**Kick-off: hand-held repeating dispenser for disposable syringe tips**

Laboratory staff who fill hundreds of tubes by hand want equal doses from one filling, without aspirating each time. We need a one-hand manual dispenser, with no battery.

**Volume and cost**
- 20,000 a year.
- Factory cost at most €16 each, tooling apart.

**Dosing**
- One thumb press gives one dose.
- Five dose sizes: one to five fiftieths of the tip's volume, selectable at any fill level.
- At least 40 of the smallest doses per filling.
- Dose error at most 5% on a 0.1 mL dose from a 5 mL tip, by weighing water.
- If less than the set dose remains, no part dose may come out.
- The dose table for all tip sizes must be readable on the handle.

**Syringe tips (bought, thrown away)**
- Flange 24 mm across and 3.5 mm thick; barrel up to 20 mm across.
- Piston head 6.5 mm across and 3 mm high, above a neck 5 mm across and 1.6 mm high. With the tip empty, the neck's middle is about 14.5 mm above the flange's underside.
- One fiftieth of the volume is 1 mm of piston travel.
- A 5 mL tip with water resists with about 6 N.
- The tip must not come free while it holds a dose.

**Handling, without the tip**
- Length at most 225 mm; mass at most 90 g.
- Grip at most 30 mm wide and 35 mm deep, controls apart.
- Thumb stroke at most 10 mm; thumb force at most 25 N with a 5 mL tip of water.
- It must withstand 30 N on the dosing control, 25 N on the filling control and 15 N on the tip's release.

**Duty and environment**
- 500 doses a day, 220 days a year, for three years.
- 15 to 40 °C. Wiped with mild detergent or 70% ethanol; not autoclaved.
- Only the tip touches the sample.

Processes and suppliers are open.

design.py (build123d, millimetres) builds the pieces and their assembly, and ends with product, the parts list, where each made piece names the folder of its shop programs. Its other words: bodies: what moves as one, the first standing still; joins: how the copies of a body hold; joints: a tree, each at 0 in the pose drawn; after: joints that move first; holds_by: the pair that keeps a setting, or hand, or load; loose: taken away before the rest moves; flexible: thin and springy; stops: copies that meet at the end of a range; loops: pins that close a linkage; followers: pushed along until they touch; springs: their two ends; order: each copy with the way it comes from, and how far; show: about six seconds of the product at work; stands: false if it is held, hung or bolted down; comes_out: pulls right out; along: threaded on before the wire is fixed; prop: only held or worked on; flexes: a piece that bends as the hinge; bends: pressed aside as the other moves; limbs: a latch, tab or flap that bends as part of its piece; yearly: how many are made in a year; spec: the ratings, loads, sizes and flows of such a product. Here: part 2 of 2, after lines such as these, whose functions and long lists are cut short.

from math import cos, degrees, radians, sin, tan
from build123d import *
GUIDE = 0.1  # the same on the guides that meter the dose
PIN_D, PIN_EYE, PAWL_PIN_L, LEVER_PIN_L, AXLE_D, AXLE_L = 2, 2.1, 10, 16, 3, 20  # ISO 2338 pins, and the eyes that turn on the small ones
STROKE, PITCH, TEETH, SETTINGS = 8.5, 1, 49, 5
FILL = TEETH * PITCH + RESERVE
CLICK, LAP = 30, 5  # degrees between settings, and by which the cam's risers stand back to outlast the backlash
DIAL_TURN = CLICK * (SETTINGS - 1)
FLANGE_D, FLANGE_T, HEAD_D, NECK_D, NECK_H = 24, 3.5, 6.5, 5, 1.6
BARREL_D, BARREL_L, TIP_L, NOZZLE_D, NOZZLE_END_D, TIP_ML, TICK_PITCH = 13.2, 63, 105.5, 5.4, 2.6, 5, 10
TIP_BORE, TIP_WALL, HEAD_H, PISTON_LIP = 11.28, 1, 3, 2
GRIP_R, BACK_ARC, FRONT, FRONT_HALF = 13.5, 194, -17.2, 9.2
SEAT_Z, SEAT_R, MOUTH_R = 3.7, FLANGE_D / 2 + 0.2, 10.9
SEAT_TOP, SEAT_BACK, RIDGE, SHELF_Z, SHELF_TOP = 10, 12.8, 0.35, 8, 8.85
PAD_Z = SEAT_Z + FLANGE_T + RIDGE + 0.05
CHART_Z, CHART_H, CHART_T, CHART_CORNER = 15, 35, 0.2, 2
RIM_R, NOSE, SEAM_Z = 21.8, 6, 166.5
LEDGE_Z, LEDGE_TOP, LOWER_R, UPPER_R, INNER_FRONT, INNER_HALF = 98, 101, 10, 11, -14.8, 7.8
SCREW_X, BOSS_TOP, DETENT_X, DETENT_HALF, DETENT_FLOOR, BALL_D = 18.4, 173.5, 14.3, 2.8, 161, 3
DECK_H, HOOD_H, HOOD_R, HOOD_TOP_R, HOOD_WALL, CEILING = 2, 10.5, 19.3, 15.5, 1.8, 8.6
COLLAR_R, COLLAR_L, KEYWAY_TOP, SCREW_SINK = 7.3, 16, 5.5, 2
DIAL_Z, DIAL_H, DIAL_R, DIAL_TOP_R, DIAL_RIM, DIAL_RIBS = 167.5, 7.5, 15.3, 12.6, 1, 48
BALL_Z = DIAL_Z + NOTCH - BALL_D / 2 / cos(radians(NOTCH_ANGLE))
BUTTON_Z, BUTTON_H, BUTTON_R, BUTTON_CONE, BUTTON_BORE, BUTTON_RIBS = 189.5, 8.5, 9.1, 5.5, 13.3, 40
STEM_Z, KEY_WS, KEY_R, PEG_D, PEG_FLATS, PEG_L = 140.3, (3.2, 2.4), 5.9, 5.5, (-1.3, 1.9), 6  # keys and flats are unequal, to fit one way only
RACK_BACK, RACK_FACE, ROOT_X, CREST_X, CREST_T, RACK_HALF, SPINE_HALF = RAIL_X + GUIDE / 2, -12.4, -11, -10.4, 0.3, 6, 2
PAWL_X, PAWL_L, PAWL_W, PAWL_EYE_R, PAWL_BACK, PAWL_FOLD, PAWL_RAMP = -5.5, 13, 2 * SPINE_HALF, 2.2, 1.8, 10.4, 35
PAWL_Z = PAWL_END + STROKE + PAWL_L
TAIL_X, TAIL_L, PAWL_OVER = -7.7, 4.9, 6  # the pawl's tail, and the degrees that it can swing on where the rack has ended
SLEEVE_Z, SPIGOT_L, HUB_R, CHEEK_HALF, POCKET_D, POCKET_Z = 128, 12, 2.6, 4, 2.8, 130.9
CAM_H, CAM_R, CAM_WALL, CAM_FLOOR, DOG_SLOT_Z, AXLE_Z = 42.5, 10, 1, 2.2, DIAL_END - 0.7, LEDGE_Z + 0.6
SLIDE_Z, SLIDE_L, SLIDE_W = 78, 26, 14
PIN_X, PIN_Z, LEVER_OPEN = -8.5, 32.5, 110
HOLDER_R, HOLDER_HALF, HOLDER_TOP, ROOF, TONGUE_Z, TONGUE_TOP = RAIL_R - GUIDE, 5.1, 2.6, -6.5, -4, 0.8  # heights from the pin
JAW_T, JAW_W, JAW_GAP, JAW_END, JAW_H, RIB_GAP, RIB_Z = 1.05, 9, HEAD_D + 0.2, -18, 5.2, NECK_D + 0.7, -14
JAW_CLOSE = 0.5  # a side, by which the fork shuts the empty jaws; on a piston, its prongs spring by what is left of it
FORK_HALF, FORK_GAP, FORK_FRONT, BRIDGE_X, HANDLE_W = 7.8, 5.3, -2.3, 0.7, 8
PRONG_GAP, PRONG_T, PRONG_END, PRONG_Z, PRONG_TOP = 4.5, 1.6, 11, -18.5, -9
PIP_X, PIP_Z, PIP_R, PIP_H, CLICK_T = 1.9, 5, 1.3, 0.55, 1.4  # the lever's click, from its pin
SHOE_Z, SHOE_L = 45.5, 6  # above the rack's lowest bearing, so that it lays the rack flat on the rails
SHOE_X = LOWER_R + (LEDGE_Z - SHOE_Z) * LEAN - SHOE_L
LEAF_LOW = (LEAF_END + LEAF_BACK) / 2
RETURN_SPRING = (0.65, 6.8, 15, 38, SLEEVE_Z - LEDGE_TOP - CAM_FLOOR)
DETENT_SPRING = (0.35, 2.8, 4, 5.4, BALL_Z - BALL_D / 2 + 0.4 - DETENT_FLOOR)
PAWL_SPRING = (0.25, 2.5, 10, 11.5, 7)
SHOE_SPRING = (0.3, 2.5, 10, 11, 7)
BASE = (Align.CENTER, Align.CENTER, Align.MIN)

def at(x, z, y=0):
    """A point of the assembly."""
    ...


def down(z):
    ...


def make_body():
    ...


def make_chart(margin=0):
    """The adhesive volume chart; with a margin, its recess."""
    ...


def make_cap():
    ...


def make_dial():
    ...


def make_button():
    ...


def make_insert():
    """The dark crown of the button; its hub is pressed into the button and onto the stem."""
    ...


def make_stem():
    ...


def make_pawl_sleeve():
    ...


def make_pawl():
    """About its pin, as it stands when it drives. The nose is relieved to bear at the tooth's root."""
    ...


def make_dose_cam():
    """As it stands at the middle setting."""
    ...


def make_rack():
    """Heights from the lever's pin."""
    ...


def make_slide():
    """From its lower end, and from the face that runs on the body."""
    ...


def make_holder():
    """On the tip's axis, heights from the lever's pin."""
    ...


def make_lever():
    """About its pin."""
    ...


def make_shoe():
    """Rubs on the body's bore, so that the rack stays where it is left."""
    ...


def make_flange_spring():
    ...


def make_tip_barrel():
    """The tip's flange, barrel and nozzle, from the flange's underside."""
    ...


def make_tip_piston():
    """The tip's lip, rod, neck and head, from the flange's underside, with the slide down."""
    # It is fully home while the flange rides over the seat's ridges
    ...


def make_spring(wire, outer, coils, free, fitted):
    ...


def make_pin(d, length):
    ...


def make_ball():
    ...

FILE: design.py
def make_screw():
    with BuildPart() as screw:
        Cylinder(2.1, 1.8, align=BASE)
        fillet(screw.edges().sort_by(Axis.Z)[-1], 0.8)
        with BuildSketch(Plane.XZ):
            Polygon((0, 0), (1.1, 0), (1.1, -7.7), (0.2, -9.5), (0, -9.5), align=None)
        revolve(axis=Axis.Z)
        with BuildSketch(down(1.8)):
            Rectangle(2.2, 0.5)
            Rectangle(0.5, 2.2)
        extrude(amount=1.1, mode=Mode.SUBTRACT)
    return screw.part


if __name__ == "__main__":
    assembly = Compound(children=[
        Location(at(0, 0)) * make_body(),  # Body-1
        Location(at(0, CHART_Z)) * make_chart(),  # Volume chart-1
        Location(at(0, SEAT_TOP)) * make_flange_spring(),  # Flange spring-1
        Location(at(0, SEAM_Z)) * make_cap(),  # Top cap-1
        Location(at(SCREW_X, SEAM_Z + HOOD_H - SCREW_SINK)) * make_screw(),  # Cap screw-1
        Location(at(0, DIAL_Z)) * make_dial(),  # Volume dial-1
        Location(at(DETENT_X, BALL_Z)) * make_ball(),  # Detent ball-1
        Location(at(DETENT_X, DETENT_FLOOR)) * make_spring(*DETENT_SPRING),  # Detent spring-1
        Location(at(0, LEDGE_TOP), (0, 0, -DIAL_TURN / 2)) * make_dose_cam(),  # Dose cam-1
        Location(at(0, AXLE_Z)) * make_pin(AXLE_D, AXLE_L),  # Cam axle-1
        Location(at(0, BUTTON_Z)) * make_button(),  # Button-1
        Location(at(0, BUTTON_Z + BUTTON_H)) * make_insert(),  # Button insert-1
        Location(at(0, STEM_Z)) * make_stem(),  # Stem-1
        Location(at(0, SLEEVE_Z)) * make_pawl_sleeve(),  # Pawl sleeve-1
        Location(at(0, LEDGE_TOP + CAM_FLOOR)) * make_spring(*RETURN_SPRING),  # Return spring-1
        Location(at(PAWL_X, PAWL_Z), (0, -PAWL_FOLD, 0)) * make_pawl(),  # Pawl-1
        Location(at(PAWL_X, PAWL_Z, y=PAWL_PIN_L / 2), (90, 0, 0)) * make_pin(PIN_D, PAWL_PIN_L),  # Pawl pin-1
        Location(at(PAWL_X + PAWL_BACK, POCKET_Z), (0, 90, 0)) * make_spring(*PAWL_SPRING),  # Pawl spring-1
        Location(at(0, PIN_Z)) * make_rack(),  # Rack-1
        Location(at(FRONT - GUIDE, SLIDE_Z)) * make_slide(),  # Filling slide-1
        Location(at(0, PIN_Z)) * make_holder(),  # Piston holder-1
        Location(at(SHOE_X, SHOE_Z), (0, 90, 0)) * make_shoe(),  # Friction shoe-1
        Location(at(SHOE_X, SHOE_Z), (0, -90, 0)) * make_spring(*SHOE_SPRING),  # Shoe spring-1
        Location(at(PIN_X, PIN_Z)) * make_lever(),  # Locking lever-1
        Location(at(PIN_X, PIN_Z, y=LEVER_PIN_L / 2), (90, 0, 0)) * make_pin(PIN_D, LEVER_PIN_L),  # Lever pin-1
        Location(at(0, SEAT_Z)) * make_tip_barrel(),  # Tip barrel-1
        Location(at(0, SEAT_Z)) * make_tip_piston(),  # Tip piston-1
    ])

GREY, DARK, BLACK = "#b9c0c4 plastic", "#1f2638 plastic", "black plastic"
ABOVE, BELOW, AHEAD, BEHIND, BESIDE = [0, 0, 1], [0, 0, -1], [-1, 0, 0], [1, 0, 0], [0, 1, 0]
SIDES = ("left", 1), ("right", -1)
TIP_OUT = 55  # sideways travel that takes the tip clear of the foot and the lever
PRONG_BEND = degrees((JAW_CLOSE - (JAW_GAP - HEAD_D) / 2) / -(PIN_X + BRIDGE_X))  # by which the piston's head spreads each prong
PRESS_5 = STROKE - SETTINGS * PITCH  # button travel at which the pawl starts to drive, at setting 5

product = {
    "name": "Manual stepper pipette",
    "yearly": 20000,
    "pieces": {
        "Body": {"folder": "body", "material": "ABS", "finish": GREY},
        "Volume chart": {"folder": "chart", "material": "PET", "finish": "#2c3a52 plastic", "flexible": True},
        "Flange spring": {"folder": "flange_spring", "material": "stainless spring steel 301", "finish": "stainless steel", "flexible": True},
        "Top cap": {"folder": "cap", "material": "ABS", "finish": GREY},
        "Volume dial": {"folder": "dial", "material": "ABS", "finish": DARK},
        "Dose cam": {"folder": "dose_cam", "material": "acetal (POM)", "finish": BLACK},
        "Button": {"folder": "button", "material": "PA6", "finish": GREY},
        "Button insert": {"folder": "insert", "material": "PA6", "finish": DARK},
        "Stem": {"folder": "stem", "material": "acetal (POM)", "finish": DARK},
        "Pawl sleeve": {"folder": "pawl_sleeve", "material": "acetal (POM)", "finish": BLACK},
        "Pawl": {"folder": "pawl", "material": "stainless steel 420", "finish": "stainless steel"},
        "Rack": {"folder": "rack", "material": "PPS-GF40", "finish": BLACK},
        "Filling slide": {"folder": "slide", "material": "ABS", "finish": DARK},
        "Piston holder": {"folder": "holder", "material": "PA6", "finish": DARK},
        "Locking lever": {"folder": "lever", "material": "PA6", "finish": DARK},
        "Friction shoe": {"folder": "shoe", "material": "acetal (POM)", "finish": BLACK},
        "Return spring": {"folder": "return_spring", "material": "stainless steel 304", "finish": "stainless steel"},
        "Detent spring": {"folder": "detent_spring", "material": "stainless steel 304", "finish": "stainless steel"},
        "Pawl spring": {"folder": "pawl_spring", "material": "stainless steel 304", "finish": "stainless steel"},
        "Shoe spring": {"folder": "shoe_spring", "material": "stainless steel 304", "finish": "stainless steel"},
        "Cap screw": {"bought": "TAPPING 2.2x9.5", "finish": "stainless steel"},
        "Detent ball": {"bought": "BALL 3", "finish": "stainless steel"},
        "Cam axle": {"bought": "ISO2338 3x20", "material": "stainless steel 303", "finish": "stainless steel"},
        "Pawl pin": {"bought": "ISO2338 2x10", "material": "stainless steel 303", "finish": "stainless steel"},
        "Lever pin": {"bought": "ISO2338 2x16", "material": "stainless steel 303", "finish": "stainless steel"},
        "Tip barrel": {"bought": "repeater syringe tip 5 ml", "prop": True, "material": "PP medical", "finish": "clear", "grams": 3.6},
        "Tip piston": {"bought": "repeater syringe tip 5 ml", "prop": True, "material": "HDPE", "finish": "white plastic", "grams": 2.6},
    },
    "bodies": {
        "frame": ["Body-1"],
        # The dogs key these together, with a degree of backlash
        "selector": ["Volume dial-1", "Dose cam-1", "Cam axle-1"],
        "ball": ["Detent ball-1"],
        "plunger": ["Button-1", "Button insert-1", "Stem-1", "Pawl sleeve-1", "Pawl pin-1", "Pawl spring-1"],
        "pawl": ["Pawl-1"],
        "carriage": ["Rack-1", "Filling slide-1", "Piston holder-1", "Lever pin-1", "Shoe spring-1"],
        "shoe": ["Friction shoe-1"],
        "lever": ["Locking lever-1"],
        "leaf": ["Flange spring-1"],
        "barrel": ["Tip barrel-1"],
        "piston": ["Tip piston-1"],
    },
    "joins": [
        ["Volume chart-1", "Body-1", "glue"], ["Flange spring-1", "Body-1", "snap"], ["Top cap-1", "Body-1", "snap"], ["Filling slide-1", "Rack-1", "snap"],
        # Each press fit between mouldings is also kept by a bead or by barbs
        ["Button-1", "Button insert-1", "press"], ["Button insert-1", "Stem-1", "press"], ["Stem-1", "Pawl sleeve-1", "press"],
        ["Pawl pin-1", "Pawl sleeve-1", "press"], ["Lever pin-1", "Piston holder-1", "press"], ["Cam axle-1", "Dose cam-1", "press"],
    ],
    # Each range holds with the other joints at 0: the dial turns only with the button up,
    # the lever opens only with the slide down, and the slide rises only with the lever shut
    "joints": [
        {"name": "dial", "type": "hinge", "on": "frame", "moves": "selector", "at": at(0, DIAL_Z), "axis": ABOVE, "range": [0, DIAL_TURN], "holds_by": ["Detent ball-1", "Volume dial-1"]},
        {"name": "detent", "type": "slide", "on": "frame", "moves": "ball", "at": at(DETENT_X, BALL_Z), "axis": BELOW, "range": [0, 0.7]},
        {"name": "button", "type": "slide", "on": "frame", "moves": "plunger", "at": at(0, SEAM_Z), "axis": BELOW, "range": [0, STROKE]},
        {"name": "pawl", "type": "hinge", "on": "plunger", "moves": "pawl", "at": at(PAWL_X, PAWL_Z), "axis": BESIDE, "range": [0, PAWL_FOLD + PAWL_OVER]},
        {"name": "fill", "type": "slide", "on": "frame", "moves": "carriage", "at": at(RACK_FACE, LEDGE_Z), "axis": ABOVE, "range": [0, FILL], "holds_by": ["Friction shoe-1", "Body-1"]},
        {"name": "shoe", "type": "slide", "on": "carriage", "moves": "shoe", "at": at(SHOE_X, SHOE_Z), "axis": AHEAD, "range": [0, 0.5]},
        {"name": "lever", "type": "hinge", "on": "carriage", "moves": "lever", "at": at(PIN_X, PIN_Z), "axis": BESIDE, "range": [0, LEVER_OPEN], "holds_by": ["Piston holder-1", "Locking lever-1"]},
        # The flange spring's knee rises with the flange, which slides under it and over the seat's ridges; its ends stay on the roof
        {"name": "leaf", "type": "slide", "on": "frame", "moves": "leaf", "at": at(LEAF_LOW, SEAT_Z + FLANGE_T), "axis": ABOVE, "range": [0, PAD_Z - SEAT_Z - FLANGE_T], "flexes": "Flange spring-1"},
        # The tip leaves sideways, its barrel from the foot and its piston from the jaws
        {"name": "tip", "type": "slide", "on": "leaf", "moves": "barrel", "at": at(0, SEAT_Z), "axis": AHEAD, "range": [0, TIP_OUT], "loose": True, "comes_out": True,
         "after": {"lever": LEVER_OPEN}, "holds_by": ["Flange spring-1", "Tip barrel-1"]},
        {"name": "piston head", "type": "slide", "on": "carriage", "moves": "piston", "at": at(0, PIN_Z + RIB_Z), "axis": AHEAD, "range": [0, TIP_OUT], "loose": True, "comes_out": True,
         "after": {"lever": LEVER_OPEN}, "holds_by": ["Piston holder-1", "Tip piston-1"]},
    ],
    "stops": [
        {"joint": "dial", "at": 0, "between": ["Volume dial-1", "Body-1"]},
        {"joint": "dial", "at": DIAL_TURN, "between": ["Volume dial-1", "Body-1"]},
        {"joint": "button", "at": 0, "between": ["Stem-1", "Top cap-1"]},
        {"joint": "button", "at": STROKE, "between": ["Pawl sleeve-1", "Dose cam-1"]},
        {"joint": "fill", "at": 0, "between": ["Filling slide-1", "Body-1"]},
        {"joint": "fill", "at": FILL, "between": ["Piston holder-1", "Body-1"]},
        {"joint": "lever", "at": 0, "between": ["Locking lever-1", "Piston holder-1"]},
        {"joint": "lever", "at": LEVER_OPEN, "between": ["Locking lever-1", "Body-1"]},
    ],
    # The piston's lip runs in the barrel's bore
    "loops": [{"between": ["barrel", "piston"], "type": "slot", "at": at(0, SEAT_Z - BARREL_L + PISTON_LIP), "axis": BESIDE, "along": ABOVE}],
    "followers": [
        {"joint": "detent", "between": ["Detent ball-1", "Volume dial-1"], "toward": -1},
        {"joint": "pawl", "between": ["Pawl-1", "Dose cam-1", "Rack-1"], "toward": 1},
        {"joint": "shoe", "between": ["Friction shoe-1", "Body-1"], "toward": -1},
        {"joint": "leaf", "between": ["Tip barrel-1", "Body-1"], "toward": -1},
        *[{"joint": f"{name} click finger", "between": [f"{name} click finger", "Locking lever-1"], "toward": -1} for name, side in SIDES],
        # The prongs spring by what the piston leaves of their travel, and the jaws close by the rest, onto the piston
        *[{"joint": f"{name} prong", "between": [f"{name} prong", f"{name} jaw"], "toward": -1} for name, side in SIDES],
        *[{"joint": f"{name} jaw", "between": [f"{name} jaw", f"{name} prong"], "toward": -1} for name, side in SIDES],
    ],
    # The jaws are drawn as moulded, JAW_CLOSE into the prongs that shut them; jaws, prongs and fingers bend along their length
    "limbs": [
        *[{"name": f"{name} jaw", "of": "Piston holder-1", "box": [[-JAW_W, min(0, side * FORK_HALF), JAW_END - 1], [JAW_W, max(0, side * FORK_HALF), ROOF - 0.1]],
           "at": at(0, PIN_Z + ROOF, y=side * (JAW_GAP + JAW_T) / 2), "axis": [-side, 0, 0], "range": [0, 5]} for name, side in SIDES],
        *[{"name": f"{name} click finger", "of": "Piston holder-1", "box": [[PIN_X, min(0, side * FORK_HALF), PIP_Z - 2], [-0.1, max(0, side * FORK_HALF), PIP_Z + 2]],
           "at": at(0, PIN_Z + PIP_Z, y=side * (HOLDER_HALF - CLICK_T / 2)), "axis": [0, 0, side], "range": [0, 4]} for name, side in SIDES],
        *[{"name": f"{name} prong", "of": "Locking lever-1", "box": [[BRIDGE_X + 2, min(side * SPINE_HALF, side * FORK_HALF), PRONG_Z - 1], [PRONG_END + 1, max(side * SPINE_HALF, side * FORK_HALF), PRONG_TOP]],
           "at": at(PIN_X + BRIDGE_X, PIN_Z + RIB_Z, y=side * (PRONG_GAP + PRONG_T / 2)), "axis": [0, 0, side], "range": [0, PRONG_BEND]} for name, side in SIDES],
    ],
    "bends": [["Flange spring-1", "Tip barrel-1"]],
    "springs": [
        {"copy": "Return spring-1", "from": ["selector", at(0, LEDGE_TOP + CAM_FLOOR)], "to": ["plunger", at(0, SLEEVE_Z)]},
        {"copy": "Detent spring-1", "from": ["frame", at(DETENT_X, DETENT_FLOOR)], "to": ["ball", at(DETENT_X, DETENT_FLOOR + DETENT_SPRING[-1])]},
        {"copy": "Pawl spring-1", "from": ["plunger", at(PAWL_X + PAWL_BACK + PAWL_SPRING[-1], POCKET_Z)], "to": ["pawl", at(PAWL_X + PAWL_BACK, POCKET_Z)]},
        {"copy": "Shoe spring-1", "from": ["carriage", at(SHOE_X - SHOE_SPRING[-1], SHOE_Z)], "to": ["shoe", at(SHOE_X, SHOE_Z)]},
    ],
    # The carriage is tilted in through the open foot until its shoe is past the tip seat. The drive is built on the bench,
    # where the button is pressed on against the pawl sleeve; cam, sleeve and detent get a little grease
    "order": [
        {"put": ["Body-1"]},
        {"group": "carriage", "steps": [
            {"put": ["Piston holder-1"]},
            {"put": ["Rack-1"], "from": AHEAD, "travel": 15},
            {"put": ["Locking lever-1"], "from": AHEAD, "travel": 25},
            {"put": ["Lever pin-1"], "from": BESIDE, "travel": 20},
            {"put": ["Shoe spring-1"], "from": BEHIND, "travel": 15},
            {"put": ["Friction shoe-1"], "from": BEHIND, "travel": 8}]},
        {"put": ["@carriage"], "from": BELOW, "travel": 120},
        {"put": ["Filling slide-1"], "from": AHEAD, "travel": 12},
        {"put": ["Flange spring-1"], "path": [[-22, 0, 0], [0, 0, -20]]},
        {"put": ["Detent spring-1"], "from": ABOVE, "travel": 20},
        {"put": ["Detent ball-1"], "from": ABOVE, "travel": 20},
        {"group": "button", "steps": [{"put": ["Button-1"]}, {"put": ["Button insert-1"], "from": ABOVE, "travel": 12}]},
        {"group": "cam", "steps": [{"put": ["Dose cam-1"]}, {"put": ["Cam axle-1"], "from": BELOW, "travel": 22}]},
        {"group": "drive", "steps": [
            {"put": ["Pawl sleeve-1"]},
            {"put": ["Pawl spring-1"], "from": AHEAD, "travel": 15},
            {"put": ["Pawl-1"], "from": AHEAD, "travel": 10},
            {"put": ["Pawl pin-1"], "from": BESIDE, "travel": 12},
            {"put": ["Stem-1"], "from": ABOVE, "travel": 10},
            {"put": ["Volume dial-1"], "from": ABOVE, "travel": 70},
            {"put": ["Top cap-1"], "from": ABOVE, "travel": 50},
            {"put": ["@button"], "from": ABOVE, "travel": 12},
            {"put": ["Return spring-1"], "from": BELOW, "travel": 30},
            {"put": ["@cam"], "from": BELOW, "travel": 45}]},
        {"put": ["@drive"], "from": ABOVE, "travel": 85},
        {"put": ["Cap screw-1"], "from": ABOVE, "travel": 12},
        {"put": ["Volume chart-1"], "from": BEHIND, "travel": 20},
        # The user fits the tip, with the lever open
        {"put": ["Tip barrel-1", "Tip piston-1"], "from": AHEAD, "travel": TIP_OUT},
    ],
    "show": [
        {"move": {"lever": LEVER_OPEN}, "seconds": 0.7},
        {"move": {"tip": TIP_OUT}, "seconds": 0.5},
        {"move": {"tip": 0}, "seconds": 0.5},
        {"move": {"lever": 0}, "seconds": 0.7},
        {"move": {"dial": DIAL_TURN}, "seconds": 0.8},
        {"move": {"fill": FILL}, "seconds": 1.2},
        *[step for dose in (1, 2, 3) for step in (
            {"move": {"button": PRESS_5 - 0.3}, "seconds": 0.2},
            {"move": {"button": PRESS_5}, "seconds": 0.1},
            {"move": {"button": STROKE, "fill": FILL - dose * SETTINGS * PITCH}, "seconds": 0.35},
            {"move": {"button": 0}, "seconds": 0.3})],
    ],
    "stands": False,
    "spec": {
        "size": [58, 44, 202], "grams": 76, "wetted": [], "meets": ["water", "ethanol"], "range_c": [15, 40],
        "loads": [{"joint": "button", "newtons": 30}, {"joint": "fill", "newtons": 25}, {"joint": "lever", "newtons": 15}],
        "acts": [
            {"act": "lift locking lever", "joint": "lever", "from": 0, "to": LEVER_OPEN, "grip": "Locking lever-1", "at": at(-28, 0), "hold": "Body-1",
             "by": [["Piston holder-1", "Locking lever-1"], ["Piston holder-1", "Tip piston-1"]], "source": "worked",
             "curve": [[0, 0], [0.5, 3], [2, 3], [3, 1.7], [6, 1.3], [11, 0.4], [102, 0.4], [107, -0.2], [LEVER_OPEN, 0]]},
            {"act": "push syringe tip in sideways", "joint": "tip", "from": TIP_OUT, "to": 0, "grip": "Tip barrel-1", "at": at(0, -10), "hold": "Body-1",
             "by": ["Flange spring-1", ["Flange spring-1", "Tip barrel-1"], ["Tip barrel-1", "Body-1"]],
             "curve": [[TIP_OUT, 0], [11, 0], [6.5, 11], [6, 7.5], [0.6, 7], [0.3, 3], [0, 6]], "source": "worked"},
            {"act": "shut locking lever", "joint": "lever", "from": LEVER_OPEN, "to": 0, "grip": "Locking lever-1", "at": at(-28, 4.5), "hold": "Body-1",
             "by": [["Piston holder-1", "Locking lever-1"], ["Piston holder-1", "Tip piston-1"]], "source": "worked",
             "curve": [[LEVER_OPEN, 0], [105, 0.8], [101, 0.4], [16, 0.4], [11, 1], [2, 5], [1, 3.3], [0, 3.3]]},
            {"act": "volume dial", "joint": "dial", "from": 0, "to": CLICK, "grip": "Volume dial-1", "at": at(-13.7, DIAL_Z + 4.3, y=3.7), "hold": "Body-1",
             "by": ["Detent spring-1", ["Detent ball-1", "Volume dial-1"]], "source": "worked",
             "curve": [[0, 22], [3, 29], [6, 12], [24, 12], [27, -6], [CLICK, 0]]},
            {"act": "fill the tip", "joint": "fill", "from": 0, "to": FILL, "grip": "Filling slide-1", "at": at(-25.5, 99), "hold": "Body-1",
             "by": ["Shoe spring-1", ["Friction shoe-1", "Body-1"], "suction"], "curve": [[0, 9], [2, 7], [FILL, 7]], "source": "worked"},
            {"act": "dispense one step", "joint": "button", "from": 0, "to": STROKE, "grip": "Button insert-1", "at": at(0, BUTTON_Z + BUTTON_H + 2), "hold": "Body-1",
             "by": ["Return spring-1", "Pawl spring-1", "back pressure"], "curve": [[0, 6], [STROKE - PITCH, 9.5], [STROKE - PITCH + 0.1, 16], [STROKE, 16.5]], "source": "worked"},
            {"act": "empty the tip", "joint": "fill", "from": FILL, "to": 0, "grip": "Filling slide-1", "at": at(-23, SLIDE_Z + SLIDE_L), "hold": "Body-1",
             "by": ["Shoe spring-1", ["Friction shoe-1", "Body-1"], "back pressure"], "curve": [[FILL, 9], [47, 7], [0, 7]], "source": "worked"},
            {"act": "pull syringe tip out sideways", "joint": "tip", "from": 0, "to": TIP_OUT, "grip": "Tip barrel-1", "at": at(0, -10), "hold": "Body-1",
             "by": ["Flange spring-1", ["Flange spring-1", "Tip barrel-1"], ["Tip barrel-1", "Body-1"]],
             "curve": [[0, 11], [0.5, 13], [0.8, 7], [6, 7.5], [7, 4], [11, 0], [TIP_OUT, 0]], "source": "worked"},
        ],
    },
}
